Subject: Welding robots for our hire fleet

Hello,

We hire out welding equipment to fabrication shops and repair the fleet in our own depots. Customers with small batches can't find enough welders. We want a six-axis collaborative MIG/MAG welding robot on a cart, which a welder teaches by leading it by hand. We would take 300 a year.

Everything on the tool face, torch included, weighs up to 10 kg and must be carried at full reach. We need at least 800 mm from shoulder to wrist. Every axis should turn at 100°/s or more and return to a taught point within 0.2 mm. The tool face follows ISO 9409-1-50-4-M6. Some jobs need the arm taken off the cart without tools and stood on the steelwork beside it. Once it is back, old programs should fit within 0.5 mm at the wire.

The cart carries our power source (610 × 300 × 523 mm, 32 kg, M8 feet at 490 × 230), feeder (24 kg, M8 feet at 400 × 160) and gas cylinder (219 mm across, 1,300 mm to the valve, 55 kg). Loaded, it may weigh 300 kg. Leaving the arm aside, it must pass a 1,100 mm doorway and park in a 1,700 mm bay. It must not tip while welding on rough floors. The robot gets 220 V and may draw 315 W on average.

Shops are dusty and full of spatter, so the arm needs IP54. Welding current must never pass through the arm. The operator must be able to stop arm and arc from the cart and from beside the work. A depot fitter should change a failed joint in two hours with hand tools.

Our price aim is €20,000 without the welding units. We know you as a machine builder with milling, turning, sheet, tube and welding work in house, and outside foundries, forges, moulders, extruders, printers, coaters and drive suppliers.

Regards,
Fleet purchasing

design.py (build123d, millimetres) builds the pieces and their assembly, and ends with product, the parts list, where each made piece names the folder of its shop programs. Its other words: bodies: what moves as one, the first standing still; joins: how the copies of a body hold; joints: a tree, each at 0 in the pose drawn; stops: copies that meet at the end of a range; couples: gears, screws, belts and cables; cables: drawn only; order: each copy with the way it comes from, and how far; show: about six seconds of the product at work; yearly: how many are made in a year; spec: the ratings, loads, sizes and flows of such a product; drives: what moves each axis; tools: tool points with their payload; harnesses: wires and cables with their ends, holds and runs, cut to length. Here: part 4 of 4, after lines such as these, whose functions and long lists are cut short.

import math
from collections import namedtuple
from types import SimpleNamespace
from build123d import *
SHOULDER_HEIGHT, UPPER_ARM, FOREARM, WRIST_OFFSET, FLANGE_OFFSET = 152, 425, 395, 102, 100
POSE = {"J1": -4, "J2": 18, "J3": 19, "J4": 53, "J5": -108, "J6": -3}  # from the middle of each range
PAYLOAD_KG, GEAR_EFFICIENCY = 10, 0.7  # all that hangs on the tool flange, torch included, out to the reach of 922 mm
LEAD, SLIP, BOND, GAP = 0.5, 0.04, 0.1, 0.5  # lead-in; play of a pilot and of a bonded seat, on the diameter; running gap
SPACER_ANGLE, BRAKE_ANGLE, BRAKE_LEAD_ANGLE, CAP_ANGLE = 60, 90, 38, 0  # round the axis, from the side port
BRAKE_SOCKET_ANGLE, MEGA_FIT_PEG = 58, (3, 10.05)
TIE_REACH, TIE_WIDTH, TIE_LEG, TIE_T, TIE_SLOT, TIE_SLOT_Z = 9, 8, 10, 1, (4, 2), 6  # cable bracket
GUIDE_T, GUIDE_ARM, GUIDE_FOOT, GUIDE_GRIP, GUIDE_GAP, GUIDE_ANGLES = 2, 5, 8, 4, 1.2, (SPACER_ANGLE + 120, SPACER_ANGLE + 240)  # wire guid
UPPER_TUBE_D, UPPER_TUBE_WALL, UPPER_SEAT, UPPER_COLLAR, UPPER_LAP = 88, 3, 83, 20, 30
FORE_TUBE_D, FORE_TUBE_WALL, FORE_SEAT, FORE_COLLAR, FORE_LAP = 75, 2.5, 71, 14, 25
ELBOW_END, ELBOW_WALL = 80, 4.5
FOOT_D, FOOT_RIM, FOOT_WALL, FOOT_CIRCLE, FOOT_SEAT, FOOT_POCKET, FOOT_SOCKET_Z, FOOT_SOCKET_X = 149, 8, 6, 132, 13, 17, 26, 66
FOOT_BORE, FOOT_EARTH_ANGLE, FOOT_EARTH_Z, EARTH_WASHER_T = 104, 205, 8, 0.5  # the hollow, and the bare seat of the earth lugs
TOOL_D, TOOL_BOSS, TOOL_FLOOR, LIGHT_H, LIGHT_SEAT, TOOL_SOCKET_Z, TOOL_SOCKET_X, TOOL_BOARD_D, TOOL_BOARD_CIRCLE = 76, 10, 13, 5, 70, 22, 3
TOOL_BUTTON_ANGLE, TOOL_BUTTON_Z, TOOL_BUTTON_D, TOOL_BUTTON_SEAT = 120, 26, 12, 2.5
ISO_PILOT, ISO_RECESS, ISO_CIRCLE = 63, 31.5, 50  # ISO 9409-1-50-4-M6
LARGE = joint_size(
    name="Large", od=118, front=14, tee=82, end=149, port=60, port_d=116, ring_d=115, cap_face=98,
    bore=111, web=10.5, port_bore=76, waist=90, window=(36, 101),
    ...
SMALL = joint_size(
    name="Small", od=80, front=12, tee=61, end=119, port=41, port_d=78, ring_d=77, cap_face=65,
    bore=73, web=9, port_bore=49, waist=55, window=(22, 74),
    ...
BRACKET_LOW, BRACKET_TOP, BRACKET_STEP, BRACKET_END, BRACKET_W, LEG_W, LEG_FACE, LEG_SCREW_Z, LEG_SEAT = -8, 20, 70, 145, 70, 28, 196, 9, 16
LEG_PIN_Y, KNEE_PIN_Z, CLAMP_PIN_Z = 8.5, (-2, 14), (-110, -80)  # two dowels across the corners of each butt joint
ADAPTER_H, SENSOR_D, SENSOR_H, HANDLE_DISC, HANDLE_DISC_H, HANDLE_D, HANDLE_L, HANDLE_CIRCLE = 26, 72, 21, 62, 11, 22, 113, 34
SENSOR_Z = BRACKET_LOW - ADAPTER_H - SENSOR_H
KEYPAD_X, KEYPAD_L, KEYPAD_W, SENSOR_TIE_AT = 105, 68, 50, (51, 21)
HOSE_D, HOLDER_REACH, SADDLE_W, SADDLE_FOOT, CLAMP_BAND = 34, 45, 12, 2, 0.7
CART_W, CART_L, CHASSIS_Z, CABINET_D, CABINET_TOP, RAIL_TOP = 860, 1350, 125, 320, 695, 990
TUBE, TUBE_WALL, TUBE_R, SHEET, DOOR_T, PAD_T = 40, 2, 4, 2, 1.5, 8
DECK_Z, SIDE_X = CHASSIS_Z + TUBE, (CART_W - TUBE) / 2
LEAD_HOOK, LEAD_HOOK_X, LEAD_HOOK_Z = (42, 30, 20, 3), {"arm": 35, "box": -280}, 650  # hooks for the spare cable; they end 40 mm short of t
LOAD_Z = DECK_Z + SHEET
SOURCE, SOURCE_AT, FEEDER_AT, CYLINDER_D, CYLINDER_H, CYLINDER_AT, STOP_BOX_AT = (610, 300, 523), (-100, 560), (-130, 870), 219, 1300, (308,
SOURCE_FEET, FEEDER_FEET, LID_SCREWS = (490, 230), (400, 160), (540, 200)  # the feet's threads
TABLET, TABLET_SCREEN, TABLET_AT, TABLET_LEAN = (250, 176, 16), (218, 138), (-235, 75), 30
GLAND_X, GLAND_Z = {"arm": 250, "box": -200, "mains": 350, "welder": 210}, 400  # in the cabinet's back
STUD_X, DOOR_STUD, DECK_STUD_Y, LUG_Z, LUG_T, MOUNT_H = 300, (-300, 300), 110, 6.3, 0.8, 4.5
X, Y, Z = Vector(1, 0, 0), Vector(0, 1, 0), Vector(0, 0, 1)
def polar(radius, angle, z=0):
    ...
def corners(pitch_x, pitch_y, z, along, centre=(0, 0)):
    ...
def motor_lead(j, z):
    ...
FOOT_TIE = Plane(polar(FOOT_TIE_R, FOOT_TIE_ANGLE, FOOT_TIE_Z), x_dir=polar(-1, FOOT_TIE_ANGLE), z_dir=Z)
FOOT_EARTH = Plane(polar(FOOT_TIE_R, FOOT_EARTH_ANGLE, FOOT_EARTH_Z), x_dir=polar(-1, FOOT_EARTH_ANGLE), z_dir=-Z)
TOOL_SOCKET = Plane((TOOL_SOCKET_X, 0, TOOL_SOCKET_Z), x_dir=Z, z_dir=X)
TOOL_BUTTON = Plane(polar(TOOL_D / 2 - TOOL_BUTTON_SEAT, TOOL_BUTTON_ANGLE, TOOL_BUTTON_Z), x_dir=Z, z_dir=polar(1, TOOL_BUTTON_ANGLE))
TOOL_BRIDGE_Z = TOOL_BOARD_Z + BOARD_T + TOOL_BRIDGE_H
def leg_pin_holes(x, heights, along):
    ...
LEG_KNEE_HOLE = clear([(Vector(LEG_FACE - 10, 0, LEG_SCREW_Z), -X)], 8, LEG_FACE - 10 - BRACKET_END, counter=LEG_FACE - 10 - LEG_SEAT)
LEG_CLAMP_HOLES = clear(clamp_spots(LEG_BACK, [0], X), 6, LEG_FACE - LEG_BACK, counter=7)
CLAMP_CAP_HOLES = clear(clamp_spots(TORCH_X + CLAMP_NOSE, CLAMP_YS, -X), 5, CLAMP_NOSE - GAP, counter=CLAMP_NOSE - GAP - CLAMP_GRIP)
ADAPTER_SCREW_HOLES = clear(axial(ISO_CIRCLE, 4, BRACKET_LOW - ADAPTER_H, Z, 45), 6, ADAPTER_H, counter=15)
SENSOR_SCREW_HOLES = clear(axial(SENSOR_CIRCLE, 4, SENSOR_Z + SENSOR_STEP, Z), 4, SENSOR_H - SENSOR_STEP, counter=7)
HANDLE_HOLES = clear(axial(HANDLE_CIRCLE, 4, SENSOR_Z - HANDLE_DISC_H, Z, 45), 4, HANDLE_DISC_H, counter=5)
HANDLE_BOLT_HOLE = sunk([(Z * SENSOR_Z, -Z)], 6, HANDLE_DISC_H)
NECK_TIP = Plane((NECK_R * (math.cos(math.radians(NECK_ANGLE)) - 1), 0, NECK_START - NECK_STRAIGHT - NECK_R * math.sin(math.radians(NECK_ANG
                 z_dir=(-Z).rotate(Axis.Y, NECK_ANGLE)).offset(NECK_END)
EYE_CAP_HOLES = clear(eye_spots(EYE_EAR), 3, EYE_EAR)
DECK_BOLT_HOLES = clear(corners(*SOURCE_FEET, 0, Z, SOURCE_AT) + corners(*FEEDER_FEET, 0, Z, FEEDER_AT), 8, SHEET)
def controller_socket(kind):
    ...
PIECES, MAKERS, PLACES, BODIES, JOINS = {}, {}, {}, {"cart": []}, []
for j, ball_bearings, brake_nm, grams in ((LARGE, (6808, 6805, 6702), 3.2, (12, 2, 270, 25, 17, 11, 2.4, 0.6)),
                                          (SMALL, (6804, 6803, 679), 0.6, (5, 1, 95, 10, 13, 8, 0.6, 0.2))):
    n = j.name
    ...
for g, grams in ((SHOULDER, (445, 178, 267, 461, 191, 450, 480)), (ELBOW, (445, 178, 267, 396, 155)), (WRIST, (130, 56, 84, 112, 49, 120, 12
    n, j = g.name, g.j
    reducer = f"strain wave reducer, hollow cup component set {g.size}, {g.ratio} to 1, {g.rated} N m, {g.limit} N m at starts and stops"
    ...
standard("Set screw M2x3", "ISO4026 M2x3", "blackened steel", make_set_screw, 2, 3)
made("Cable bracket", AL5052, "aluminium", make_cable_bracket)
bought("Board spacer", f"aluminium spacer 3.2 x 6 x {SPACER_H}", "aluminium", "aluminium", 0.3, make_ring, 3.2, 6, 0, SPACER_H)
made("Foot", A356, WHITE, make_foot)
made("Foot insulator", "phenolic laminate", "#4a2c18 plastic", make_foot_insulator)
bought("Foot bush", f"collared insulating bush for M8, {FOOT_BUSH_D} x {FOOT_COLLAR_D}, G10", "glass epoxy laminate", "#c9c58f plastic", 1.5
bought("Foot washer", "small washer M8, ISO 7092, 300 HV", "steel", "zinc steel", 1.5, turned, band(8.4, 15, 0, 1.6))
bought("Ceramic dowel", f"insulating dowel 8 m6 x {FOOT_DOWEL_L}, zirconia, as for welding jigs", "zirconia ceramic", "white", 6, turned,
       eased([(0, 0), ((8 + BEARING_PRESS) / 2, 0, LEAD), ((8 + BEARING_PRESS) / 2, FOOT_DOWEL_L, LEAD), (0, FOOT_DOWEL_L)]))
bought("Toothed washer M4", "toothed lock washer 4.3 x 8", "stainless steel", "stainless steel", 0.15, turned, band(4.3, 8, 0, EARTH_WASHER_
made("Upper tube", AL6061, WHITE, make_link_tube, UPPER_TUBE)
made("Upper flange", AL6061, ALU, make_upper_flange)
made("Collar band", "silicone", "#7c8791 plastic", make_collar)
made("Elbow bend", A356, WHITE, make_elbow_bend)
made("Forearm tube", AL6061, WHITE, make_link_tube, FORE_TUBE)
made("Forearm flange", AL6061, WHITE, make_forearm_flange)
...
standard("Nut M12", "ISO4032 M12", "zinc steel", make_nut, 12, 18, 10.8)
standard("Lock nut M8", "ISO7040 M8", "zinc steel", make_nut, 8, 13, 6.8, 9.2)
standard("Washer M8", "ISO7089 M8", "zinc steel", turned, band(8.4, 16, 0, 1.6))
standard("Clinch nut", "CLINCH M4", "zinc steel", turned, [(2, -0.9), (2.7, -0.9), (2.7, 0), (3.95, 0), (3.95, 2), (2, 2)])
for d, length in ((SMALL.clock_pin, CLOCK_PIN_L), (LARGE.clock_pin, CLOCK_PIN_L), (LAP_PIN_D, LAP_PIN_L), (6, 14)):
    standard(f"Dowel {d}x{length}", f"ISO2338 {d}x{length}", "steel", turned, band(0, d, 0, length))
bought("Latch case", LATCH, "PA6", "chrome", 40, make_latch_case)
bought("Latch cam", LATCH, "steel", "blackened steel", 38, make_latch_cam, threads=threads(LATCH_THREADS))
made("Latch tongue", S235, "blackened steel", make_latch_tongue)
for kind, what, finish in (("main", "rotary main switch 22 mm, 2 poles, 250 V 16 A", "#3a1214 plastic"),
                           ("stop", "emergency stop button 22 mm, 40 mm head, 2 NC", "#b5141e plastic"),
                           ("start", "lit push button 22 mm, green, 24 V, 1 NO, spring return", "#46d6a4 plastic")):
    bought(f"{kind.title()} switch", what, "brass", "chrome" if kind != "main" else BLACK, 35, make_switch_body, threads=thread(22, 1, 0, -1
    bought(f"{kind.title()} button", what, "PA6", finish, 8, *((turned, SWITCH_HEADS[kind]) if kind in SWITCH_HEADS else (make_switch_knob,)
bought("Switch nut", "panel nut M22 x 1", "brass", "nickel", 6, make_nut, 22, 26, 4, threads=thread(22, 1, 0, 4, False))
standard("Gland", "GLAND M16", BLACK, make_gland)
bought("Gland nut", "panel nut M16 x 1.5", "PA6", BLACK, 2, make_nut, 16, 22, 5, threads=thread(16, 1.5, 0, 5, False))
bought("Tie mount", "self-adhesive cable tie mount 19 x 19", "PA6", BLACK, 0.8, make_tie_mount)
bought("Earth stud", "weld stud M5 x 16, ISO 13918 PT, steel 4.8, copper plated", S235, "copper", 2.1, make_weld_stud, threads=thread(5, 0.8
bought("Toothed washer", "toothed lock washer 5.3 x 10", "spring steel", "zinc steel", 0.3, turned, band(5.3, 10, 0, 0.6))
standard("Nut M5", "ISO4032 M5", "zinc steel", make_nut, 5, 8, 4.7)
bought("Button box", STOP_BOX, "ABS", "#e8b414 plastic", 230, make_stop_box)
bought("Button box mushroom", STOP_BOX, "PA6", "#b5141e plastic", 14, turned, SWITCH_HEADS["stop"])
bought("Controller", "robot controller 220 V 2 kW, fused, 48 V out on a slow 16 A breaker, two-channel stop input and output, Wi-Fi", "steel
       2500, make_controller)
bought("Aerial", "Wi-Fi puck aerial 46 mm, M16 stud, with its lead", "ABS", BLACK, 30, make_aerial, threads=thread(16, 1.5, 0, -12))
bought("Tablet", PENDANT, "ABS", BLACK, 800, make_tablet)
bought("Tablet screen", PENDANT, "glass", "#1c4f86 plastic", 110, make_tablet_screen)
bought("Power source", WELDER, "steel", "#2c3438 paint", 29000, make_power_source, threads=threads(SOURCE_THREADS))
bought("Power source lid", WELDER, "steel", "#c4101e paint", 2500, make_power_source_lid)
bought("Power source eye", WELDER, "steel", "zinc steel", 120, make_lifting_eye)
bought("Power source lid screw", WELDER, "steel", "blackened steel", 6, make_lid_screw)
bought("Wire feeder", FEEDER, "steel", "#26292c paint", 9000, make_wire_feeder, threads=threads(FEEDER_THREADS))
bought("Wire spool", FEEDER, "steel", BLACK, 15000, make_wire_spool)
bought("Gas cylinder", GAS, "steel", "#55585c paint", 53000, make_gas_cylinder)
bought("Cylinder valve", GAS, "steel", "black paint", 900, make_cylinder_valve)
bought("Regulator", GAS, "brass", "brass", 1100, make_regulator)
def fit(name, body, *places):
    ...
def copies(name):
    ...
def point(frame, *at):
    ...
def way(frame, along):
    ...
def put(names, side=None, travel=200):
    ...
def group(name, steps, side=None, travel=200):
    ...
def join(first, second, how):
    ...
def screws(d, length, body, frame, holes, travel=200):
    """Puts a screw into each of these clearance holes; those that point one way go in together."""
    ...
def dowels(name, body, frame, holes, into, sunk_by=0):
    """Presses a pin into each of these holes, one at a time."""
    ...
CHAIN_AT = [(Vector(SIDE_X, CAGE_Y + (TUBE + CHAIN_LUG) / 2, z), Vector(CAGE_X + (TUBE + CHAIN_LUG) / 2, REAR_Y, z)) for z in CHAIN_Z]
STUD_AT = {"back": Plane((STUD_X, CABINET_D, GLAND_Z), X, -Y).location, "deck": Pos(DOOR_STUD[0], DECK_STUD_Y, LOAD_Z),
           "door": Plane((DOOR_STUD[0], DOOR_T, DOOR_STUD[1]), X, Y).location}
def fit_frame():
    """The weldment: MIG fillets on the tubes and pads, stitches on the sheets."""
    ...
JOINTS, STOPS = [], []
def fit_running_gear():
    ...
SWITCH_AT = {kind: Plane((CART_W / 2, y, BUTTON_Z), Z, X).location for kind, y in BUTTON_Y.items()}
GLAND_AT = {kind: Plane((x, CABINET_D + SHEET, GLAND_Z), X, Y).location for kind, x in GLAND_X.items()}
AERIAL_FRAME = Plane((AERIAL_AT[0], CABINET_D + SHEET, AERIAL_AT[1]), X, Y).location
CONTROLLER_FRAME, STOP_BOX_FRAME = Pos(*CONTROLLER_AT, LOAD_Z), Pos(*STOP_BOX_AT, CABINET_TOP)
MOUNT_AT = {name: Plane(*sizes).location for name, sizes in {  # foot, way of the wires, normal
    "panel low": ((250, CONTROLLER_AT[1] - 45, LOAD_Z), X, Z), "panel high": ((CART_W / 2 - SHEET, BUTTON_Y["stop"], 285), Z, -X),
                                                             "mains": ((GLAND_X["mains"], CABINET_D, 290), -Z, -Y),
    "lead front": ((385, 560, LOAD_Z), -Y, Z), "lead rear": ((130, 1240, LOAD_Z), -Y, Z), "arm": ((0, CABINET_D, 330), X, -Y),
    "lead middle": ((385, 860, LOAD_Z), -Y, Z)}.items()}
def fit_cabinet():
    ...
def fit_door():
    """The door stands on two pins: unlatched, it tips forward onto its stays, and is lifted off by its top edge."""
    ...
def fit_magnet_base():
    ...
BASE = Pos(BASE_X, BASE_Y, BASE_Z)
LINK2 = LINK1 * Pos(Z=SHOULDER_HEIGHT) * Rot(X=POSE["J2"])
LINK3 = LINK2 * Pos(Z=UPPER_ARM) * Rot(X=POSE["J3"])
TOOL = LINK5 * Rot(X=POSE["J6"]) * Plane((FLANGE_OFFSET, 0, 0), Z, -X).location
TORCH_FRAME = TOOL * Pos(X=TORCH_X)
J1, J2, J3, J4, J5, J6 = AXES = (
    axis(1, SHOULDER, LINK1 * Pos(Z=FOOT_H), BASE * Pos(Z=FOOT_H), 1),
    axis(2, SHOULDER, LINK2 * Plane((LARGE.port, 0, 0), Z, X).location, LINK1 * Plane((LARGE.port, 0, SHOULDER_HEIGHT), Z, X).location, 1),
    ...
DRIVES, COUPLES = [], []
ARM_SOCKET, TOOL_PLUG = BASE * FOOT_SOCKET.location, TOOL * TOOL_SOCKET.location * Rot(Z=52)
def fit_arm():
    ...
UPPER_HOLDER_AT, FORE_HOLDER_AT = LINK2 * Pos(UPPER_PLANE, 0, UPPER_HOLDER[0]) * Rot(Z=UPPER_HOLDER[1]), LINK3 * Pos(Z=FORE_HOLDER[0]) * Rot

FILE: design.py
def fit_tool():
    up, out = J6.up, way(TOOL, X)
    on_tool = lambda name, place=Pos(): fit(name, "tool", TOOL * place)
    plate, leg, halves = on_tool("Bracket plate"), on_tool("Bracket leg"), on_tool("Clamp body") + on_tool("Clamp cap")
    bracket = [put(plate), put(join(on_tool("Keypad", Pos(KEYPAD_X, 0, BRACKET_TOP)), plate, "glue"), up),
               put(join(on_tool("Tie mount", Pos(*SENSOR_TIE_AT) * Rot(Z=90)), plate, "glue"), up),
               put(join(on_tool("Dowel 6x14", Pos(ISO_CIRCLE / 2, 0, BRACKET_LOW)), plate, "press"), up),
               *dowels("Dowel 6x14", "tool", TOOL, leg_pin_holes(BRACKET_END, KNEE_PIN_Z, -X), plate, 7), put(leg, out),
               *screws(8, 35, "tool", TOOL, LEG_KNEE_HOLE), *dowels("Dowel 6x14", "tool", TOOL, leg_pin_holes(LEG_FACE, CLAMP_PIN_Z, -X), leg, 7),
               put(halves[:1], out), *screws(6, 20, "tool", TOOL, LEG_CLAMP_HOLES)]
    torch = [name for part in ("body", "sleeve", "nut", "boot", "neck") for name in fit(f"Torch {part}", "tool", TORCH_FRAME)]
    torch += [name for part in ("nozzle", "tip") for name in fit(f"Torch {part}", "tool", TORCH_FRAME * NECK_TIP.location)]
    join(halves, ["Torch sleeve-1"], "clamp")
    plug = {"put": fit("Tool plug", "tool", TOOL_PLUG), "path": [out * 8, way(TOOL, Y) * -60]}  # it comes and goes with the bracket in place
    return [*group("bracket", bracket, -up), put(on_tool("Sensor adapter"), -up),
            *screws(6, 25, "tool", TOOL, ADAPTER_SCREW_HOLES), put(on_tool("Force sensor") + on_tool("Force sensor plate"), -up),
            *screws(4, 20, "tool", TOOL, SENSOR_SCREW_HOLES),
            *group("handle", [put(on_tool("Handle disc")), put(on_tool("Guiding handle"), -up), *screws(6, 20, "tool", TOOL, HANDLE_BOLT_HOLE)], -up),
            *screws(4, 12, "tool", TOOL, HANDLE_HOLES), plug,
            put(torch, out), put(halves[1:], out), *screws(5, 20, "tool", TOOL, CLAMP_CAP_HOLES),
            *fit_holder("Upper", "upper arm", UPPER_HOLDER_AT, UPPER_TUBE_D), *fit_holder("Forearm", "forearm", FORE_HOLDER_AT, FORE_TUBE_D)]


def fit_holder(name, body, place, d):
    eye, centre = fit(f"{name} hose holder", body, place), place * Pos(X=d / 2 + HOLDER_REACH)
    return [put(eye, way(place, X), 60), {"put": join(fit(f"{name} band clamp", body, place), [f"{name} tube-1", *eye], "clamp"), "in_place": "threaded"},
            put(fit("Hose holder cap", body, centre), way(place, X), 30), *screws(3, 10, body, centre, EYE_CAP_HOLES, 30)]


def fit_welding_set():
    source, feeder, bottle = Pos(*SOURCE_AT, LOAD_Z), Pos(*FEEDER_AT, LOAD_Z), Pos(*CYLINDER_AT, LOAD_Z)
    units = [fit("Power source", "cart", source) + fit("Power source lid", "cart", source)
             + fit("Power source eye", "cart", source * Pos(40 - SOURCE[0] / 2, -45, SOURCE[2]))
             + fit("Power source lid screw", "cart", *[source * Pos(at) for at, _ in corners(*LID_SCREWS, SOURCE[2], Z)[2:]]),
             fit("Wire feeder", "cart", feeder) + fit("Wire spool", "cart", feeder * Pos(-85, 0, 235) * Rot(X=90)),
             join(fit("Gas cylinder", "cart", bottle), ["Deck-1"], "rests") + fit("Cylinder valve", "cart", bottle * Pos(Z=CYLINDER_H))
             + fit("Regulator", "cart", bottle * Pos(Z=CYLINDER_H + 70))]
    box = join(fit("Button box", "cart", STOP_BOX_FRAME), ["Hood-1"], "rests") + fit("Button box mushroom", "cart", STOP_BOX_FRAME * Pos(38, 0, 40))
    tablet = join(fit("Tablet", "cart", Pos(*TABLET_AT, CABINET_TOP)), ["Hood-1"], "rests") + fit("Tablet screen", "cart", Pos(*TABLET_AT, CABINET_TOP))
    under = Pos(Z=DECK_Z - 1.6)
    return [*[put(unit, Z, RAIL_TOP) for unit in units + [box, tablet]], put(fit("Washer M8", "cart", *[under * Pos(h.at) for h in DECK_BOLT_HOLES]), -Z, 60),
            *screws(8, 16, "cart", under, DECK_BOLT_HOLES, 60)]


ORDER = fit_frame() + fit_running_gear() + fit_cabinet() + fit_welding_set() + fit_magnet_base() + fit_arm() + fit_tool() + fit_door()


# ---------------------------------------------------------------- wiring
BUS_PINS = ["PE", "+48V", "GND", "CANL", "CANH"]
POWER_PINS, CAN_PINS = BUS_PINS[:3], BUS_PINS[3:]
TOOL_PINS, TOOL_LEAD_X, TOOL_BUTTON_SOCKET, PLUG_H = ["+24V", "GND", "A", "B", "KEYS"], 10, (-2, 12.5), 9.8
MEGA_FIT_TAIL, VH_TAIL = (32.5, 7.5), (19, 4.5)  # where the wires leave a power plug: ahead of its socket's pins, and over the board
Stretch = namedtuple("Stretch", "wire amps d")
# Wire, amps all day and bundle of each stretch: to the elbow on the controller's 16 A breaker, on from a 10 A fuse on J3's board and a 2 A fuse on J6's
TRUNK, WRIST_BRANCH, TOOL_BRANCH = Stretch("AWG14", 16, 5.2), Stretch("AWG18", 9.4, 3.9), Stretch("AWG24", 0.9, 2.6)
# Free length of each run
FREE = {"mains end": 111, "mains deck": 530, "mains side": 303, "mains rise": 350, "mains jacket": 42, "mains cores": 62, "mains switch": 310,
        "mains earth": 300, "mains down": 195, "mains inlet": 260, "door earth": 445, "aerial": 475,
        "panel plug": 62, "panel corner": 255, "panel rise": 225, "panel stop": 110, "panel start": 145,
        "arm outside": 480, "arm turn": 1170, "arm gland": 520, "arm inside": 370, "arm plug": 360,
        "box top": 360, "box turn": 1140, "box down": 430, "box inside": 470,
        "arm socket": 65, "socket earth": 65, "foot earth": 75,
        "foot-J1": 270, "J1-J2": 205, "J2-J3": 395, "J4-J3": 595, "J5-J4": 160, "J6-J5": 155, "tool-J6": 130, "tool plug": 9,
        "Large side": 49, "Large side CAN": 36, "Large tube": 31, "Large fused": 45, "Large tube CAN": 34, "Large motor": 34, "Large brake": 37,
        "Small side": 33, "Small side CAN": 50, "Small tube": 29, "Small fused": 20, "Small tube CAN": 22, "Small motor": 39, "Small brake": 33,
        "tool socket": 28, "tool button": 23, "keypad": 110, "sensor loop": 165, "sensor": 195,
        "gas": 1550, "welding lead": 550, "feeder lead": 490, "work lead": 1125, "welder mains": 690, "welder inside": 395, "welder outside": 215}


def run(name, first, last, *points, **more):
    return {"via": [first, FREE.get(name, 0), *points, last], **more}


def end(on, by, frame, at, out, **more):
    return {"on": on, "by": by, "at": point(frame, Vector(at)), "out": way(frame, Vector(out)), **more}


def crest(j):
    return j.top + PLUG_H + 3.5


def behind_plug(a, kind, ahead, left=0, up=0):
    """A point from where the wires leave a lying power plug."""
    (x, y, heading), (reach, height) = a.j.sockets[kind], MEGA_FIT_TAIL if a.j is LARGE and kind != "fused" else VH_TAIL
    return point(a.case, Vector(x, y, a.j.top + height + up) + polar(reach + ahead, heading) + polar(left, heading + 90))


def over_plug(a, kind, x=0, y=0, up=0):
    """A point from the crest of the wires over an upright plug."""
    return point(a.case, Vector(*a.j.sockets[kind][:2], crest(a.j)) + Vector(x, y, up))


def plug_pins(plug):
    """Power and CAN each have their own keyed and latched plug."""
    return [f"{plug}.{k}" for k, _ in enumerate(POWER_PINS, 1)] + [f"{plug} can.{k}" for k, _ in enumerate(CAN_PINS, 1)]


def pin_for_pin(plug):
    return [f"{plug}.{k}" for k, _ in enumerate(BUS_PINS, 1)]


def through_tube(a, stretch, after, fused):
    """The way up a cable tube to the tie on the wire guide, and on to the board. The CAN plug passes the tube as it is; the crimped power contacts
    pass it bare and click into their housing, and the stretch is rung through before it is plugged in. A fused outlet takes no other plug of its board."""
    j, kind, to_tool = a.j, "fused" if fused else "tube", fused and a.j is SMALL
    arm, r, z, spot = GUIDE_ANGLES[not to_tool], j.tube_bore / 2 + 10, j.guide + stretch.d / 2 + 0.1, lambda *at: point(a.case, polar(*at))
    ends = {"b": {"board": a.board, "ref": "J6" if fused else "J1", "after": after, "fitted_in_place": True}}
    if to_tool:
        pins, runs = pin_for_pin("b"), [run("Small fused", "guide", "b", over_plug(a, kind, 5))]
    else:
        ends["b can"] = {"board": a.board, "ref": "J5", "after": after}
        pins, runs = plug_pins("b"), [run(f"{j.name} {kind}", "guide", "b", spot(r + 10, arm - 4, z), behind_plug(a, kind, 7, 2, 2)),
                                      run(f"{j.name} tube CAN", "guide", "b can", over_plug(a, "tube CAN", -1, 5), cover="twisted")]
    return SimpleNamespace(ends=ends, pins=pins, runs=runs, points=[spot(0, 0, j.web), spot(0, 0, j.tee), spot(0, 0, j.tube_end - 3), spot(0.35 * r, arm, z + 1)],
                           hold={"guide": {"tie": a.guide, "at": spot(r, arm, z), "along": way(a.case, polar(1, arm)), "after": after}})


def through_port(a, plug, stretch, **more):
    """The board's side plugs, their runs to the tie on the cable bracket, and the way on through the window."""
    j = a.j
    x, hold = j.brake_circle / 2 + TIE_REACH + stretch.d / 2 + 0.3, f"tie {plug}"
    pair = [over_plug(a, "side CAN", 4)] if j is LARGE else [point(a.case, x - 3, -6, j.top + 2), over_plug(a, "side CAN", 3, 4)]
    return SimpleNamespace(ends={plug: {"board": a.board, "ref": "J2", **more}, f"{plug} can": {"board": a.board, "ref": "J7", **more}}, pins=plug_pins(plug),
                           runs=[run(f"{j.name} side", plug, hold, behind_plug(a, "side", *((9, -10, -1) if j is LARGE else (6, -4, -1))),
                                     point(a.case, x - 1, j.board_d / 8, j.top - 1)),
                                 run(f"{j.name} side CAN", f"{plug} can", hold, *pair[::-1], cover="twisted")],
                           hold={hold: {"tie": a.bracket, "at": point(a.case, x, 0, j.brake_end - TIE_LEG / 2), "along": -a.up}},
                           points=[point(a.case, x + 4, 0, j.window[1] - j.window[0] / 8), point(a.case, j.port + 1, 0, j.tee + 5)])


def bus_wires(stretch, first, last, fused=False):
    """The CAN wires are a twisted pair all the way."""
    kinds = [(f"{stretch.wire} PTFE flex {colour}", stretch.amps * (colour != "green-yellow")) for colour in ("green-yellow", "red", "black")]
    kinds += [(f"AWG26 PTFE twisted pair {colour}", 0.05) for colour in ("blue", "white")]
    return [[net + ">FUSED" * (fused and net == "+48V"), a, b, *kind] for net, a, b, kind in zip(BUS_PINS, first.pins, last.pins, kinds)]


def bus_through(name, stretch, laid, start, tube, closed, *points, fused=False):
    """A stretch that is tied in its link on the bench; its tail is fed through the next cable tube as the two are brought together."""
    b = through_tube(tube, stretch, closed, fused)
    return {"name": f"Bus {name}", "after": laid, "ends": start.ends | b.ends, "holds": start.hold | b.hold,
            "runs": [*start.runs, run(name, "tie a", "guide", *start.points, *points, *b.points), *b.runs], "wires": bus_wires(stretch, start, b, fused)}


def arm_bus():
    in_foot, tie = lambda *spots: [point(BASE, polar(*p)) for p in spots], BASE * FOOT_TIE.location
    lug = lambda k, turn: end("Foot-1", "ring M4", BASE * FOOT_EARTH.location, Z * (EARTH_WASHER_T + k * LUG_T), polar(1, turn), row=-Z)
    bond = {"name": "Foot earth", "after": "Toothed washer M4-1", "ends": {"a": end("Arm socket-1", "lead", ARM_SOCKET, (0, -5, -14), -Z), "lug": lug(0, 20)},
            "runs": [run("socket earth", "a", "lug", *in_foot((34, 196, 24), (31, 222, 12)))], "wires": [["PE", "a.1", "lug.1", f"{TRUNK.wire} PTFE flex green-yellow"]]}
    foot = SimpleNamespace(ends={"a": end("Arm socket-1", "lead", ARM_SOCKET, Z * -14, -Z, pitch=2.6), "lug": lug(1, -20)}, pins=["lug.1", *pin_for_pin("a")[1:]],
                           runs=[run("arm socket", "a", "tie a", *in_foot((40, 165, 23), (44, 140, 14))),
                                 run("foot earth", "lug", "tie a", *in_foot((36, 175, 7), (43, 138, 10)))], points=in_foot((40, 80, 14), (22, 50, 30), (5, 40, 58)),
                           hold={"tie a": {"tie": "Cable bracket-1", "at": point(tie, TIE_REACH + TRUNK.d / 2 + 0.3, 0, TIE_LEG - 1.5), "along": way(tie, Y)}})
    tool = SimpleNamespace(ends={"a": {"board": "Tool board-1", "ref": "J1"}}, pins=pin_for_pin("a"), runs=[run("tool plug", "a", "tie a")], points=[],
                           hold={"tie a": {"tie": "Tool wire bridge-1", "at": point(TOOL, 0, 0, TOOL_BRIDGE_Z - GUIDE_ARM / 2), "along": J6.up,
                                           "after": "Tool wire bridge-1"}})
    a, b = through_port(J2, "a", TRUNK), through_port(J3, "b", TRUNK, after="@J3")
    upper = {"name": "Bus J2-J3", "after": J2.board, "ends": a.ends | b.ends, "holds": a.hold | b.hold,
             "runs": [*a.runs, run("J2-J3", "tie a", "tie b", *a.points, *b.points[::-1], cover="ties"), *b.runs], "wires": bus_wires(TRUNK, a, b)}
    bend = [point(LINK3, *p) for p in ((0, 0, FOREARM - ELBOW_END), (0, 0, ELBOW_END), (14, 0, 18), (45, 0, 0))]
    from_joint = lambda side, stretch, tube, *rest, **more: bus_through(f"{side.name}-{tube.name}", stretch, side.board, through_port(side, "a", stretch), tube,
                                                                        *rest, **more)
    return [bond, bus_through("foot-J1", TRUNK, "Toothed washer M4-1", foot, J1, "@J1"), from_joint(J1, TRUNK, J2, "@J2"), upper,
            from_joint(J4, WRIST_BRANCH, J3, "@forearm", *bend, fused=True), from_joint(J5, WRIST_BRANCH, J4, "@J5"), from_joint(J6, WRIST_BRANCH, J5, "@J6"),
            bus_through("tool-J6", TOOL_BRANCH, "Tool board-1", tool, J6, "@tool end", fused=True)]


def joint_leads(a):
    """Motor and brake come with their leads, which rise through slots in the board."""
    j, large = a.j, a.j is LARGE
    hole, brake_hole = motor_lead(j, 0), polar(j.brake_circle / 2, BRAKE_LEAD_ANGLE)
    bow = [Z * (j.brake_end - 2), polar(1.5, j.lead_angle, j.shaft_end), Vector(0, 4, j.top + 3)]  # away from the pole ring
    bends = [Z * j.board, Vector(2, 2, j.top + 3)] if large else bow
    size, pitch = ("AWG16 PTFE", 2.1) if large else ("AWG22 PTFE", 1.25)
    motor = {"name": f"{a.name} motor", "after": a.board, "ends": {"a": end(a.stator, "lead", a.case, hole + Z * (j.stack_end + j.winding), Z, pitch=pitch),
                                                                   "b": {"board": a.board, "ref": "J3", "fitted_in_place": True}},
             "runs": [run(f"{j.name} motor", "a", "b", *[point(a.case, hole + at) for at in bends], dressed=not large)],
             "wires": [[net, f"a.{pin}", f"b.{pin}", f"{size} {colour}", a.g.amps[0]] for pin, net, colour in zip((1, 2, 3), "UVW", ("red", "yellow", "blue"))]}
    brake = {"name": f"{a.name} brake", "after": a.board, "ends": {"a": end(a.brake, "lead", a.case, brake_hole + Z * j.brake_end, Z, pitch=1),
                                                                   "b": {"board": a.board, "ref": "J4", "fitted_in_place": True}},
             "runs": [run(f"{j.name} brake", "a", "b", point(a.case, brake_hole + Z * (j.top + 6)),
                          point(a.case, (brake_hole + brake_socket(j)) / 2 + Z * crest(j)))],
             "wires": [[aux_rail(j), "a.1", "b.1", "AWG26 PTFE red", 0.13], ["BRAKE", "a.2", "b.2", "AWG26 PTFE black", 0.13]]}
    return [motor, brake]


def brake_socket(j):
    return polar(j.brake_circle / 2 + 7, BRAKE_SOCKET_ANGLE)


def aux_rail(j):
    """48 V behind the board's 2 A fuse, for its brake and converters; on a small board it also goes on to the tool."""
    return "AUX" if j is LARGE else "FUSED"


def gas_hose():
    regulator = end("Regulator-1", "fitting", Pos(*CYLINDER_AT, LOAD_Z + CYLINDER_H), (118, 0, 35), -Z)
    return {"name": "Gas hose", "after": "Regulator-1",
            "ends": {"regulator": regulator, "feeder": end("Wire feeder-1", "fitting", Pos(*FEEDER_AT, LOAD_Z), (240, -70, 65), X)},
            "runs": [run("gas", "regulator", "feeder", (405, 1110, 1270), (345, 1012, 1000), (317, 900, 814), (260, 770, 650), (260, 770, 330))],
            "cables": [{"kind": "black rubber hose 13x6", "d": 13, "colour": "black", "from": "regulator", "to": "feeder"}]}


def welding_leads():
    """The power source's plus goes to the feeder and on through the torch hose, its minus to the work."""
    source, feeder, front = Pos(*SOURCE_AT, LOAD_Z), Pos(*FEEDER_AT, LOAD_Z), SOURCE[0] / 2 - 5
    outlet = lambda at, out=X: end("Power source-1", "lead", source, at, out)
    onward = lambda x: {"by": "open", "at": (x, CART_L, LOAD_Z + 10), "out": -Y}
    leads = [("Welding lead", "welding cable", 17, outlet((front + 16, 65, 90)), end("Wire feeder-1", "lead", feeder, (240, 60, 65), X),
              [(320, 700, 240), (300, 880, 225)]),
             ("Feeder lead", "feeder control cable", 10, outlet((front, 115, 150)), end("Wire feeder-1", "lead", feeder, (240, 60, 120), X),
              [(290, 735, 305), (300, 880, 290)]),
             ("Work lead", "welding cable", 17, outlet((front + 16, -65, 90)), onward(70),
              [(355, 600, 215), (350, 880, 195), (200, 990, 180), (80, 1100, 177)]),
             ("Welder mains", "three-phase mains cable", 15, outlet((-240, SOURCE[1] / 2 - 5, 60), Y), onward(-350), [(-385, 790, 205), (-390, 1000, 180)])]
    harnesses = [{"name": name, "after": "Regulator-1", "ends": {"a": a, "b": b}, "runs": [run(name.lower(), "a", "b", *points)],
                  "cables": [{"kind": kind, "d": d, "from": "a", "to": "b"}]}
                 for name, kind, d, a, b, points in leads]
    nets = ("ARC ON", "ARC COMMON", "WELD H", "WELD L", "WELD STOP1", "WELD STOP1 BACK", "WELD STOP2", "WELD STOP2 BACK")
    colours = ("white", "brown", "green", "yellow", "grey", "pink", "blue", "red")
    cores = [[net, str(pin), str(pin), colour, 0.05] for pin, (net, colour) in enumerate(zip(nets, colours), 1)]
    control = {"name": "Welder control", "after": "Regulator-1", "holds": {"gland": gland("welder")},
               "ends": {"io": socket("welder", "pluggable 3.81 8") | {"fitted_in_place": True, "keyed": "coding pin"}, "source": outlet((front, -115, 330))},
               "runs": [run("welder outside", "source", "gland", (250, 440, 470), (225, 390, 410)),
                        run("welder inside", "gland", "io", (225, 220, 370), (280, 175, 260))],
               "cables": [{"kind": "4x2x0.25 screened cable", "d": 7.5, "from": "source", "to": "io", "cores": cores}]}
    return [*harnesses, control]


def tool_leads():
    on_tool, colours = lambda *spots: [point(TOOL, *p) for p in spots], ("brown", "blue", "white", "black", "grey")
    inside = {"name": "Tool socket", "after": "Tool socket-1",
              "runs": [run("tool socket", "a", "b", *on_tool((21, 0, TOOL_SOCKET_Z + 5), (15, 0, TOOL_SOCKET_Z + 12)))],
              "ends": {"a": end("Tool socket-1", "lead", TOOL, TOOL_SOCKET.offset(-8).origin, -X, pitch=1.1),
                       "b": {"board": "Tool board-1", "ref": "J2", "fitted_in_place": True}},
              "wires": [[net, f"a.{pin}", f"b.{pin}", f"AWG24 PTFE {colours[pin - 1]}", 1.5 if pin < 3 else 0.05] for pin, net in enumerate(TOOL_PINS, 1)]}
    core = lambda pin, to: [TOOL_PINS[pin - 1], str(pin), str(to), colours[pin - 1], 0.1]
    outside = {"name": "Sensor and keypad", "after": "Tool plug-1",
               "ends": {"plug": end("Tool socket-1", "M12 8", TOOL_PLUG, (40, 0, 17), X, drawn="Tool plug-1"),
                        "keys": end("Keypad-1", "lead", TOOL, (KEYPAD_X - 8, 4 - KEYPAD_W / 2, BRACKET_TOP + 1.5), Z),
                        "sensor": end("Force sensor-1", "lead", TOOL, polar(SENSOR_D / 2, 150, SENSOR_Z + 14), polar(1, 150))},
               "runs": [run("keypad", "plug", "keys", *on_tool((60, -51, 53), (82, -55, 53), (93, -31, 48))),
                        run("sensor loop", "plug", "plate", *on_tool((53, -46, 51), (53, -64, 32), (52, -48, 9), (51, -15, 7))),
                        run("sensor", "plate", "sensor", *on_tool((44, 47, 3), (20, 56, -10), (-15, 56, -29), (-42, 50, -39), (-50, 33, -41)))],
               "holds": {"plate": {"tie": f"Tie mount-{len(MOUNT_AT) + 1}", "at": point(TOOL, *SENSOR_TIE_AT, MOUNT_H + 2.2), "along": way(TOOL, Y)}},
               "cables": [{"kind": "1x2x0.14 screened twisted pair", "d": 3, "from": "plug", "to": "keys", "cores": [core(5, 1), core(2, 2)]},
                          {"kind": "2x2x0.14 screened cable", "d": 4, "from": "plug", "to": "sensor", "cores": [core(pin, pin) for pin in (1, 2, 3, 4)]}]}
    button = {"name": "Tool button", "after": "Tool button-1",
              "ends": {"a": end("Tool button-1", "lead", TOOL * TOOL_BUTTON.location, Z * -8, -Z, pitch=1), "b": {"board": "Tool board-1", "ref": "J3"}},
              "runs": [run("tool button", "a", "b", point(TOOL, polar(18, TOOL_BUTTON_ANGLE, TOOL_BUTTON_Z + 7)))],
              "wires": [["DRAG", "a.1", "b.1", "AWG26 PTFE white", 0.01], ["GND", "a.2", "b.2", "AWG26 PTFE black", 0.01]]}
    return [inside, outside, button]


def socket(kind, by):
    return end("Controller-1", by, CONTROLLER_FRAME * controller_socket(kind).location, (0, 0, 0), Z, row=Y)


def gland(kind):
    return {"by": f"Gland-{list(GLAND_AT).index(kind) + 1}", "at": point(GLAND_AT[kind], 0, 0, 10), "along": -Y}


def earth(stud, out):
    return end(f"Earth stud-{list(STUD_AT).index(stud) + 1}", "ring M5", STUD_AT[stud], Z * LUG_Z, out, row=way(STUD_AT[stud], Z))


def hank(kind, d, r, drop, turns):
    """Spare cable hangs on its hook in a few long turns, under a wrap of hook-and-loop tape: the holds at their tops, and the turns."""
    pitch = d + 0.3
    top = Vector(LEAD_HOOK_X[kind], CABINET_D + SHEET + pitch / 2 + GAP, LEAD_HOOK_Z + LEAD_HOOK[3] + pitch / 2)
    spot = lambda turn: top + Vector(r * math.sin(math.tau * turn), pitch * turn, drop * (math.cos(math.tau * turn) - 1) / 2)
    names = ["first", *[f"turn {k}" for k in range(1, turns)], "last"]
    holds = {name: {"by": "tape", "on": f"Lead hook-{list(LEAD_HOOK_X).index(kind) + 1}", "at": spot(k), "along": X} for k, name in enumerate(names)}
    return holds, [run(f"{kind} turn", *names[k:k + 2], *[spot(k + eighth / 8) for eighth in range(1, 8)]) for k in range(turns)]

def cabinet_wiring():
    switch = lambda kind: end(f"{kind.title()} switch-1", "ferrule", SWITCH_AT[kind], Z * -38, -Z, row=Y, pitch=4.5)
    tie = lambda name, d: {"tie": f"Tie mount-{list(MOUNT_AT).index(name) + 1}", "at": point(MOUNT_AT[name], 0, 0, MOUNT_H + d / 2 + 0.2),
                           "along": way(MOUNT_AT[name], X)}
    mains = {"name": "Mains", "after": f"Tie mount-{len(MOUNT_AT)}",
             "ends": {"wall": {"by": "open", "at": (130, CART_L, DECK_Z + 10), "out": -Y},
                      "strip": {"by": "strip", "at": (GLAND_X["mains"], CABINET_D - 30, GLAND_Z), "along": -Y},
                      "switch": switch("main"), "stud": earth("back", Y), "inlet": socket("mains", "pluggable 5.08 3") | {"fitted_in_place": True}},
             "holds": {"rear": tie("lead rear", 8), "middle": tie("lead middle", 8), "front": tie("lead front", 8), "gland": gland("mains"),
                       "back": tie("mains", 7.5), "fork": {"at": (GLAND_X["mains"] - 10, 230, GLAND_Z), "along": -Y}},
             "runs": [run("mains end", "wall", "rear"), run("mains deck", "rear", "middle", (135, 1040, 173), (200, 975, 173), (340, 945, 173)),
                      run("mains side", "middle", "front"), run("mains rise", "front", "gland", (370, 450, 290)), run("mains jacket", "gland", "strip"),
                      run("mains cores", "strip", "fork"), run("mains switch", "fork", "switch", (325, 95, 440), (335, 80, 535), cover="sleeve"),
                      run("mains earth", "fork", "stud", (310, 200, 440), (300, 280, 480)),
                      run("mains down", "fork", "back", (340, 215, 360), (350, 300, 335), cover="sleeve"),
                      run("mains inlet", "back", "inlet", (320, 250, 200), cover="sleeve")],
             "cables": [{"kind": "3x1.5 cable", "d": 8, "from": "wall", "to": "strip",
                         "cores": [["L", "1", "1", "brown", 9], ["N", "2", "2", "blue", 9], ["PE", "3", "3", "green-yellow", 0]]}],
             "wires": [["L", "strip.1", "switch.1", "1.5 mm2 brown", 9], ["N", "strip.2", "switch.3", "1.5 mm2 blue", 9],
                       ["PE", "strip.3", "stud.1", "1.5 mm2 green-yellow"],
                       ["L1", "switch.2", "inlet.1", "1.5 mm2 brown", 9], ["N1", "switch.4", "inlet.2", "1.5 mm2 blue", 9],
                       ["PE", "stud.1", "inlet.3", "1.5 mm2 green-yellow"]]}
    nets = {"stop": ("STOP1", "STOP1 BACK", "STOP2", "STOP2 BACK"), "start": ("START", "START BACK", "LAMP", "0V")}
    panel = {"name": "Panel", "after": f"Tie mount-{len(MOUNT_AT)}", "ends": {"io": socket("panel", "pluggable 3.81 8") | {"keyed": "coding pin"},
                                                                              "stop": switch("stop"), "start": switch("start")},
             "holds": {"low": tie("panel low", 6), "high": tie("panel high", 6), "fork": {"at": (365, 180, 490), "along": Z}},
             "runs": [run("panel plug", "io", "low"), run("panel corner", "low", "high", (385, 155, 195), cover="spiral"),
                      run("panel rise", "high", "fork", cover="spiral"),
                      run("panel stop", "fork", "stop", (350, 172, 545)), run("panel start", "fork", "start", (345, 225, 550))],
             "wires": [[net, f"io.{4 * k + pin}", f"{kind}.{pin}", "AWG22 blue", 0.05] for k, kind in enumerate(nets) for pin, net in enumerate(nets[kind], 1)]}
    colours = ("red", "brown", "orange", "black", "blue", "grey", "white", "violet", "green-yellow")
    straps, turns = hank("arm", 9, 135, 460, 3)  # 5 m in all: the magnet base can stand on the work
    cores = [("green-yellow", 0), ("black", TRUNK.amps), ("red", TRUNK.amps), ("blue 0.25 mm2", 0.05), ("white 0.25 mm2", 0.05)]
    arm = {"name": "Arm cable", "after": "Arm plug-1", "holds": {"gland": gland("arm"), "back": tie("arm", 9), **straps},
           "ends": {"plug": end("Arm socket-1", "M23", ARM_SOCKET, Z * 54, Z, drawn="Arm plug-1"),
                    "out": socket("arm", "pluggable 5.08 5") | {"fitted_in_place": True, "amps": 16}},  # the high-current kind; it unscrews to pass the gland
           "runs": [run("arm outside", "plug", "first", (-8, 192, 805), (0, 255, 785), (-15, 312, 775), (-80, 334, 745), (-65, 329, 672)), *turns,
                    run("arm gland", "last", "gland", (150, 370, 640), (245, 395, 560), (280, 440, 465)),
                    run("arm inside", "gland", "back", (200, 225, 385), (100, 270, 345)), run("arm plug", "back", "out", (-110, 280, 320), (-165, 235, 255))],
           "cables": [{"kind": "3x2.5+2x0.25 screened cable, its pair twisted", "d": 9, "from": "plug", "to": "out",
                       "cores": [[net, str(pin), str(pin), *core] for pin, (net, core) in enumerate(zip(BUS_PINS, cores), 1)]}]}
    aerial = {"name": "Aerial", "after": f"Tie mount-{len(MOUNT_AT)}", "runs": [run("aerial", "a", "b", (285, 262, 540), (272, 250, 400), (258, 245, 235))],
              "ends": {"a": end("Aerial-1", "lead", AERIAL_FRAME, Z * -12, -Z), "b": socket("aerial", "SMA")},
              "cables": [{"kind": "coax", "d": 2.8, "from": "a", "to": "b"}]}
    straps, turns = hank("box", 7.5, 125, 460, 3)  # 5 m in all: the box goes with the operator
    box = {"name": "Button box", "after": "Button box-1", "ends": {"box": end("Button box-1", "lead", STOP_BOX_FRAME, (-68, 0, 12), -X),
                                                                   "io": socket("box", "pluggable 3.81 8") | {"fitted_in_place": True, "keyed": "coding pin"}},
           "holds": {"gland": gland("box"), **straps},
           "runs": [run("box top", "box", "first", (-230, 290, 705), (-325, 316, 715), (-360, 330, 680)), *turns,
                    run("box down", "last", "gland", (-180, 355, 630), (-142, 385, 520), (-160, 400, 430)),
                    run("box inside", "gland", "io", (-240, 200, 360), (-190, 125, 210))],
           "cables": [{"kind": "8x0.34 cable", "d": 7.5, "from": "box", "to": "io",
                       "cores": [[f"BOX {net}", str(pin), str(pin), colours[pin - 1], 0.05]
                                 for pin, net in enumerate((*nets["stop"], "24V", "RUN", "TEACH", "RECORD"), 1)]}]}
    door = {"name": "Door earth", "after": "Button box-1", "ends": {"deck": earth("deck", X), "door": earth("door", X)},
            "runs": [run("door earth", "deck", "door", (-170, 95, 185), (-110, 60, 235), (-170, 25, 290))],
            "wires": [["PE", "deck.1", "door.1", "2.5 mm2 flex green-yellow"]]}
    return [mains, panel, arm, aerial, box, door]


HARNESSES = cabinet_wiring() + arm_bus() + [leads for a in AXES for leads in joint_leads(a)] + tool_leads() + welding_leads() + [gas_hose()]

TORCH_HOSE = [["cart", (FEEDER_AT[0] + 240, FEEDER_AT[1], 330), X], ["cart", (250, 830, 480), Z], ["cart", (200, 660, 725), (-0.1, -1, 0.3)],
              ["cart", (235, 400, 820), (0.3, -1, 0.6)],
              ["upper arm", point(LINK2, 110, 105, 40), way(LINK2, Vector(0.3, -0.3, 1))],
              ["upper arm", point(UPPER_HOLDER_AT, UPPER_TUBE_D / 2 + HOLDER_REACH, 0, 0), way(LINK2, Z)],
              ["upper arm", point(LINK2, 112, 168, 345), way(LINK2, Vector(-0.6, 0.3, 1))],
              ["forearm", point(LINK3, 20, 162, 5), way(LINK3, Vector(-0.5, -0.5, 1))],
              ["forearm", point(FORE_HOLDER_AT, FORE_TUBE_D / 2 + HOLDER_REACH, 0, 0), way(LINK3, Z)],
              ["forearm", point(LINK3, 25, 86, 404), way(LINK3, Vector(0.1, 0.05, 1))],
              ["wrist 2", (222, -340, 1776), (0.22, -1, -0.05)], ["tool", point(TORCH_FRAME, -52, -8, 186), way(TOOL, Vector(0.85, 0.2, -0.5))],
              ["tool", point(TORCH_FRAME, 0, 0, 121), -J6.up]]
CYLINDER_CHAINS = [[["cart", first, Z], ["cart", first + Vector(2, 12, 18), Y],
                    *[["cart", Vector(*CYLINDER_AT, first.Z + 10) + polar(CYLINDER_D / 2 + 5, a), polar(1, a + 90)] for a in (0, 45)],
                    ["cart", last + Vector(12, -3, 18), -X], ["cart", last, -Z]] for first, last in CHAIN_AT]

WELD_PATH = [((-30, -14, 77, -75, 8, -8), 1.2), ((-30, -11, 86, -87, 8, -8), 0.3), ((-15, -20, 95, -85, 6, 0), 0.5), ((2, -23, 97, -83, 5, 9), 0.5),
             ((19, -20, 94, -81, 4, 16), 0.5), ((34, -12, 85, -79, 3, 21), 0.5),
             ((-4, 1, 65, -63, 29, -75), 1.1), ((-6, -15, 84, -66, 29, -77), 0.4), ((-9, -32, 100, -64, 29, -80), 0.4), ((0,) * 6, 1.2)]
SHOW = [{"move": {"start button": stroke}, "seconds": 0.15} for stroke in (4, 0)]
SHOW += [{"move": dict(zip(POSE, angles)), "seconds": seconds, "steady": seconds < 0.6} for angles, seconds in WELD_PATH]

if __name__ == "__main__":
    assembly = Compound(children=[
        *copies("Side rail"),  # Side rail
        *copies("Cross rail"),  # Cross rail
        *copies("Castor pad"),  # Castor pad
        *copies("Leveller pad"),  # Leveller pad
        *copies("Deck"),  # Deck
        *copies("Clinch nut"),  # Clinch nut
        *copies("Cabinet post"),  # Cabinet post
        *copies("Cabinet rail"),  # Cabinet rail
        *copies("Cabinet tie"),  # Cabinet tie
        *copies("Bolt sleeve"),  # Bolt sleeve
        *copies("Door pin"),  # Door pin
        *copies("Door stop"),  # Door stop
        *copies("Hood"),  # Hood
        *copies("Cabinet back"),  # Cabinet back
        *copies("Earth stud"),  # Earth stud
        *copies("Lead hook"),  # Lead hook
        *copies("Rear post"),  # Rear post
        *copies("Chain lug"),  # Chain lug
        *copies("Rear mid rail"),  # Rear mid rail
        *copies("Cable hook"),  # Cable hook
        *copies("Cage mid rail"),  # Cage mid rail
        *copies("Cage side rail"),  # Cage side rail
        *copies("Rear top rail"),  # Rear top rail
        *copies("Cage top rail"),  # Cage top rail
        *copies("Right bay side"),  # Right bay side
        *copies("Left bay side"),  # Left bay side
        *copies("Tube plug"),  # Tube plug
        *copies("Rivet nut"),  # Rivet nut
        *copies("Push handle"),  # Push handle
        *copies("Front castor plate"),  # Front castor plate
        *copies("Front castor fork"),  # Front castor fork
        *copies("Front castor wheel"),  # Front castor wheel
        *copies("Screw M6x10"),  # Screw M6x10
        *copies("Rear castor plate"),  # Rear castor plate
        *copies("Rear castor fork"),  # Rear castor fork
        *copies("Rear castor wheel"),  # Rear castor wheel
        *copies("Levelling foot"),  # Levelling foot
        *copies("Levelling stem"),  # Levelling stem
        *copies("Levelling sole"),  # Levelling sole
        *copies("Nut M12"),  # Nut M12
        *copies("Controller"),  # Controller
        *copies("Screw M4x6"),  # Screw M4x6
        *copies("Main switch"),  # Main switch
        *copies("Main button"),  # Main button
        *copies("Switch nut"),  # Switch nut
        *copies("Stop switch"),  # Stop switch
        *copies("Stop button"),  # Stop button
        *copies("Start switch"),  # Start switch
        *copies("Start button"),  # Start button
        *copies("Gland"),  # Gland
        *copies("Gland nut"),  # Gland nut
        *copies("Aerial"),  # Aerial
        *copies("Toothed washer"),  # Toothed washer
        *copies("Nut M5"),  # Nut M5
        *copies("Tie mount"),  # Tie mount
        *copies("Power source"),  # Power source
        *copies("Power source lid"),  # Power source lid
        *copies("Power source eye"),  # Power source eye
        *copies("Power source lid screw"),  # Power source lid screw
        *copies("Wire feeder"),  # Wire feeder
        *copies("Wire spool"),  # Wire spool
        *copies("Gas cylinder"),  # Gas cylinder
        *copies("Cylinder valve"),  # Cylinder valve
        *copies("Regulator"),  # Regulator
        *copies("Button box"),  # Button box
        *copies("Button box mushroom"),  # Button box mushroom
        *copies("Tablet"),  # Tablet
        *copies("Tablet screen"),  # Tablet screen
        *copies("Washer M8"),  # Washer M8
        *copies("Screw M8x16"),  # Screw M8x16
        *copies("Round post"),  # Round post
        *copies("Relieved post"),  # Relieved post
        *copies("Landing plate"),  # Landing plate
        *copies("Sunk screw M8x25"),  # Sunk screw M8x25
        *copies("Sunk screw M8x65"),  # Sunk screw M8x65
        *copies("Lock nut M8"),  # Lock nut M8
        *copies("Post bush"),  # Post bush
        *copies("Magnet plate"),  # Magnet plate
        *copies("Magnet top"),  # Magnet top
        *copies("Magnet lever"),  # Magnet lever
        *copies("Magnet body"),  # Magnet body
        *copies("Screw M6x20"),  # Screw M6x20
        *copies("Ceramic dowel"),  # Ceramic dowel
        *copies("Foot insulator"),  # Foot insulator
        *copies("Foot"),  # Foot
        *copies("Cable bracket"),  # Cable bracket
        *copies("Screw M3x6"),  # Screw M3x6
        *copies("Arm socket"),  # Arm socket
        *copies("Toothed washer M4"),  # Toothed washer M4
        *copies("Screw M4x10"),  # Screw M4x10
        *copies("Foot bush"),  # Foot bush
        *copies("Foot washer"),  # Foot washer
        *copies("Screw M8x30"),  # Screw M8x30
        *copies("Arm plug"),  # Arm plug
        *copies("Large housing"),  # Large housing
        *copies("Large bearing plate"),  # Large bearing plate
        *copies("Large motor housing"),  # Large motor housing
        *copies("Shoulder stator"),  # Shoulder stator
        *copies("Large brake"),  # Large brake
        *copies("Shoulder flexspline"),  # Shoulder flexspline
        *copies("Large output flange"),  # Large output flange
        *copies("Large cable tube"),  # Large cable tube
        *copies("Large rotor shaft"),  # Large rotor shaft
        *copies("Shoulder rotor"),  # Shoulder rotor
        *copies("Shoulder wave generator"),  # Shoulder wave generator
        *copies("Large drive board"),  # Large drive board
        *copies("Large wire guide"),  # Large wire guide
        *copies("Set screw M2x3"),  # Set screw M2x3
        *copies("Shoulder roller bearing outer"),  # Shoulder roller bearing outer
        *copies("Shoulder roller bearing inner"),  # Shoulder roller bearing inner
        *copies("Shoulder friction shim"),  # Shoulder friction shim
        *copies("Shoulder cup washer"),  # Shoulder cup washer
        *copies("Screw M5x16"),  # Screw M5x16
        *copies("Large front bearing inner"),  # Large front bearing inner
        *copies("Large front bearing outer"),  # Large front bearing outer
        *copies("Large bearing retainer"),  # Large bearing retainer
        *copies("Large shaft seal"),  # Large shaft seal
        *copies("Screw M3x16"),  # Screw M3x16
        *copies("Large rear bearing inner"),  # Large rear bearing inner
        *copies("Large rear bearing outer"),  # Large rear bearing outer
        *copies("Large wave washer"),  # Large wave washer
        *copies("Large brake disc"),  # Large brake disc
        *copies("Screw M3x10"),  # Screw M3x10
        *copies("Large tube bearing outer"),  # Large tube bearing outer
        *copies("Large tube bearing inner"),  # Large tube bearing inner
        *copies("Large motor ring shim"),  # Large motor ring shim
        *copies("Large motor encoder ring"),  # Large motor encoder ring
        *copies("Screw M4x20"),  # Screw M4x20
        *copies("Large output seal"),  # Large output seal
        *copies("Shoulder circular spline"),  # Shoulder circular spline
        *copies("Screw M5x35"),  # Screw M5x35
        *copies("Screw M6x16"),  # Screw M6x16
        *copies("Board spacer"),  # Board spacer
        *copies("Screw M3x12"),  # Screw M3x12
        *copies("Large output friction shim"),  # Large output friction shim
        *copies("Large output ring shim"),  # Large output ring shim
        *copies("Large output encoder ring"),  # Large output encoder ring
        *copies("Large tube nut"),  # Large tube nut
        *copies("Dowel 3x6"),  # Dowel 3x6
        *copies("Large seam clamp"),  # Large seam clamp
        *copies("Large seam band"),  # Large seam band
        *copies("Upper flange"),  # Upper flange
        *copies("Upper tube"),  # Upper tube
        *copies("Dowel 4x8"),  # Dowel 4x8
        *copies("Collar band"),  # Collar band
        *copies("Elbow stator"),  # Elbow stator
        *copies("Elbow flexspline"),  # Elbow flexspline
        *copies("Elbow rotor"),  # Elbow rotor
        *copies("Elbow wave generator"),  # Elbow wave generator
        *copies("Elbow circular spline"),  # Elbow circular spline
        *copies("Elbow bend"),  # Elbow bend
        *copies("Forearm tube"),  # Forearm tube
        *copies("Forearm flange"),  # Forearm flange
        *copies("Small housing"),  # Small housing
        *copies("Small bearing plate"),  # Small bearing plate
        *copies("Small motor housing"),  # Small motor housing
        *copies("Wrist stator"),  # Wrist stator
        *copies("Small brake"),  # Small brake
        *copies("Wrist flexspline"),  # Wrist flexspline
        *copies("Small output flange"),  # Small output flange
        *copies("Small cable tube"),  # Small cable tube
        *copies("Small rotor shaft"),  # Small rotor shaft
        *copies("Wrist rotor"),  # Wrist rotor
        *copies("Wrist wave generator"),  # Wrist wave generator
        *copies("Small drive board"),  # Small drive board
        *copies("Small wire guide"),  # Small wire guide
        *copies("Wrist roller bearing outer"),  # Wrist roller bearing outer
        *copies("Wrist roller bearing inner"),  # Wrist roller bearing inner
        *copies("Wrist friction shim"),  # Wrist friction shim
        *copies("Wrist cup washer"),  # Wrist cup washer
        *copies("Small front bearing inner"),  # Small front bearing inner
        *copies("Small front bearing outer"),  # Small front bearing outer
        *copies("Small bearing retainer"),  # Small bearing retainer
        *copies("Small shaft seal"),  # Small shaft seal
        *copies("Screw M2x10"),  # Screw M2x10
        *copies("Small rear bearing inner"),  # Small rear bearing inner
        *copies("Small rear bearing outer"),  # Small rear bearing outer
        *copies("Small wave washer"),  # Small wave washer
        *copies("Small brake disc"),  # Small brake disc
        *copies("Small tube bearing outer"),  # Small tube bearing outer
        *copies("Small tube bearing inner"),  # Small tube bearing inner
        *copies("Small motor ring shim"),  # Small motor ring shim
        *copies("Small motor encoder ring"),  # Small motor encoder ring
        *copies("Small output seal"),  # Small output seal
        *copies("Wrist circular spline"),  # Wrist circular spline
        *copies("Screw M3x20"),  # Screw M3x20
        *copies("Screw M4x12"),  # Screw M4x12
        *copies("Small output friction shim"),  # Small output friction shim
        *copies("Small output ring shim"),  # Small output ring shim
        *copies("Small output encoder ring"),  # Small output encoder ring
        *copies("Small tube nut"),  # Small tube nut
        *copies("Dowel 2x6"),  # Dowel 2x6
        *copies("Small seam clamp"),  # Small seam clamp
        *copies("Small seam band"),  # Small seam band
        *copies("Tool flange"),  # Tool flange
        *copies("Light ring"),  # Light ring
        *copies("Tool board"),  # Tool board
        *copies("Tool socket"),  # Tool socket
        *copies("Tool button"),  # Tool button
        *copies("Tool wire bridge"),  # Tool wire bridge
        *copies("Large cap"),  # Large cap
        *copies("Sunk screw M3x8"),  # Sunk screw M3x8
        *copies("Large cap seal"),  # Large cap seal
        *copies("Small cap"),  # Small cap
        *copies("Small cap seal"),  # Small cap seal
        *copies("Bracket plate"),  # Bracket plate
        *copies("Bracket leg"),  # Bracket leg
        *copies("Clamp body"),  # Clamp body
        *copies("Clamp cap"),  # Clamp cap
        *copies("Keypad"),  # Keypad
        *copies("Dowel 6x14"),  # Dowel 6x14
        *copies("Screw M8x35"),  # Screw M8x35
        *copies("Torch body"),  # Torch body
        *copies("Torch sleeve"),  # Torch sleeve
        *copies("Torch nut"),  # Torch nut
        *copies("Torch boot"),  # Torch boot
        *copies("Torch neck"),  # Torch neck
        *copies("Torch nozzle"),  # Torch nozzle
        *copies("Torch tip"),  # Torch tip
        *copies("Tool plug"),  # Tool plug
        *copies("Sensor adapter"),  # Sensor adapter
        *copies("Screw M6x25"),  # Screw M6x25
        *copies("Force sensor"),  # Force sensor
        *copies("Force sensor plate"),  # Force sensor plate
        *copies("Handle disc"),  # Handle disc
        *copies("Guiding handle"),  # Guiding handle
        *copies("Sunk screw M6x20"),  # Sunk screw M6x20
        *copies("Screw M5x20"),  # Screw M5x20
        *copies("Upper hose holder"),  # Upper hose holder
        *copies("Upper band clamp"),  # Upper band clamp
        *copies("Hose holder cap"),  # Hose holder cap
        *copies("Forearm hose holder"),  # Forearm hose holder
        *copies("Forearm band clamp"),  # Forearm band clamp
        *copies("Door"),  # Door
        *copies("Door stay"),  # Door stay
        *copies("Latch case"),  # Latch case
        *copies("Latch cam"),  # Latch cam
        *copies("Latch tongue"),  # Latch tongue
        *copies("Screw M5x10"),  # Screw M5x10
    ])

product = {
    "name": "Six-axis collaborative welding robot on a cart",
    "yearly": 300,
    "pieces": PIECES,
    "bodies": BODIES,
    # All screws of arm and tool are set with threadlocker; those of the gears, output flanges and seam clamps are class 12.9,
    #   tightened to 12 (M6), 7 (M5), 3.5 (M4) and 1.5 N m (M3); the foot's four to 20 N m. The clamps' flanks are greased, the seams' faces dry.
    "joins": JOINS,
    "joints": JOINTS,
    "stops": STOPS,
    "couples": COUPLES,
    # Rated is the lesser of the gear's nominal torque and what its motor gives all day. Stretched out with 10 kg, torch included, J2 holds 172 and J3 78 N m;
    #   with the torch turned outward J2 needs 194, more than its motor gives all day (193).
    # A brake holds 384 (J1, J2), 320 (J3) or 72 N m at the joint: more than the load, less than the gear's limit for starts and stops.
    "drives": DRIVES,
    "tools": [{"on": "Tool flange-1", "at": TOOL.position, "payload_kg": PAYLOAD_KG}],
    # Rails: 220 V 9 A from the mains lead through the two-pole main switch to the fused controller;
    #   earth to the frame, the door, the controller, the foot and each housing.
    #   The foot is insulated from the magnet base, and the torch from its clamp, so that the work has no way to earth through the arm.
    #   48 V from the controller's 16 A breaker through the arm cable (2.5 mm2) and the bus (AWG14) to J3, from J3's 10 A fuse (AWG18) to J6,
    #   and from J6's 2 A fuse (AWG24) to the tool, on Mega-Fit (20 A), JST VH (10 A) and JST PH (2 A) plugs; CAN runs on JST GH.
    #   The controller keeps the sum of the motors' power within these.
    #   Behind a 2 A fuse on each drive board: the brake, 12 V 0.6 A for the gates, 5 V for the readers, 3.3 V. On the tool board: 24 V 1.5 A and 3.3 V.
    # Each motor: three half bridges on its joint's board, socket J3, harness "Jn motor"; J1 to J3 12 A and 21 A peak (80 V, 100 A), J4 to J6 2.8 A and 5.3 A peak (100 V, 50 A).
    # Each brake: 48 V 6 W to open, then held at half voltage by Q7 with its diode, plug J4, harness "Jn brake". Encoders: readers U1 and U2 on the same board, no cable.
    # Force sensor (RS-485) and keypad (analogue input): tool board J2, harnesses "Tool socket" and "Sensor and keypad". Drag button: J3, "Tool button". There is no fan.
    # Stop buttons: two closed channels each, harnesses "Panel" and "Button box"; either one makes the controller cut the 48 V, so that all brakes close,
    #   and open the two stop channels of "Welder control", which end the arc and the wire feed. The tablet reaches the controller by radio, through "Aerial".
    # Welding: the power source has its own 380 V lead and breaker, and takes its orders through "Welder control"; it drives the feeder through "Feeder lead".
    "harnesses": HARNESSES,
    "cables": [{"d": HOSE_D, "finish": "black rubber", "through": TORCH_HOSE}, *[{"d": 7, "finish": "zinc steel", "through": chain} for chain in CYLINDER_CHAINS]],
    "order": ORDER,
    "show": SHOW,
    "spec": {"grams": 252000, "volts": 220, "watts": 315, "mates": [["Tool flange-1", f"PCD {ISO_CIRCLE}"], ["Foot-1", f"PCD {FOOT_CIRCLE}"]]},
}
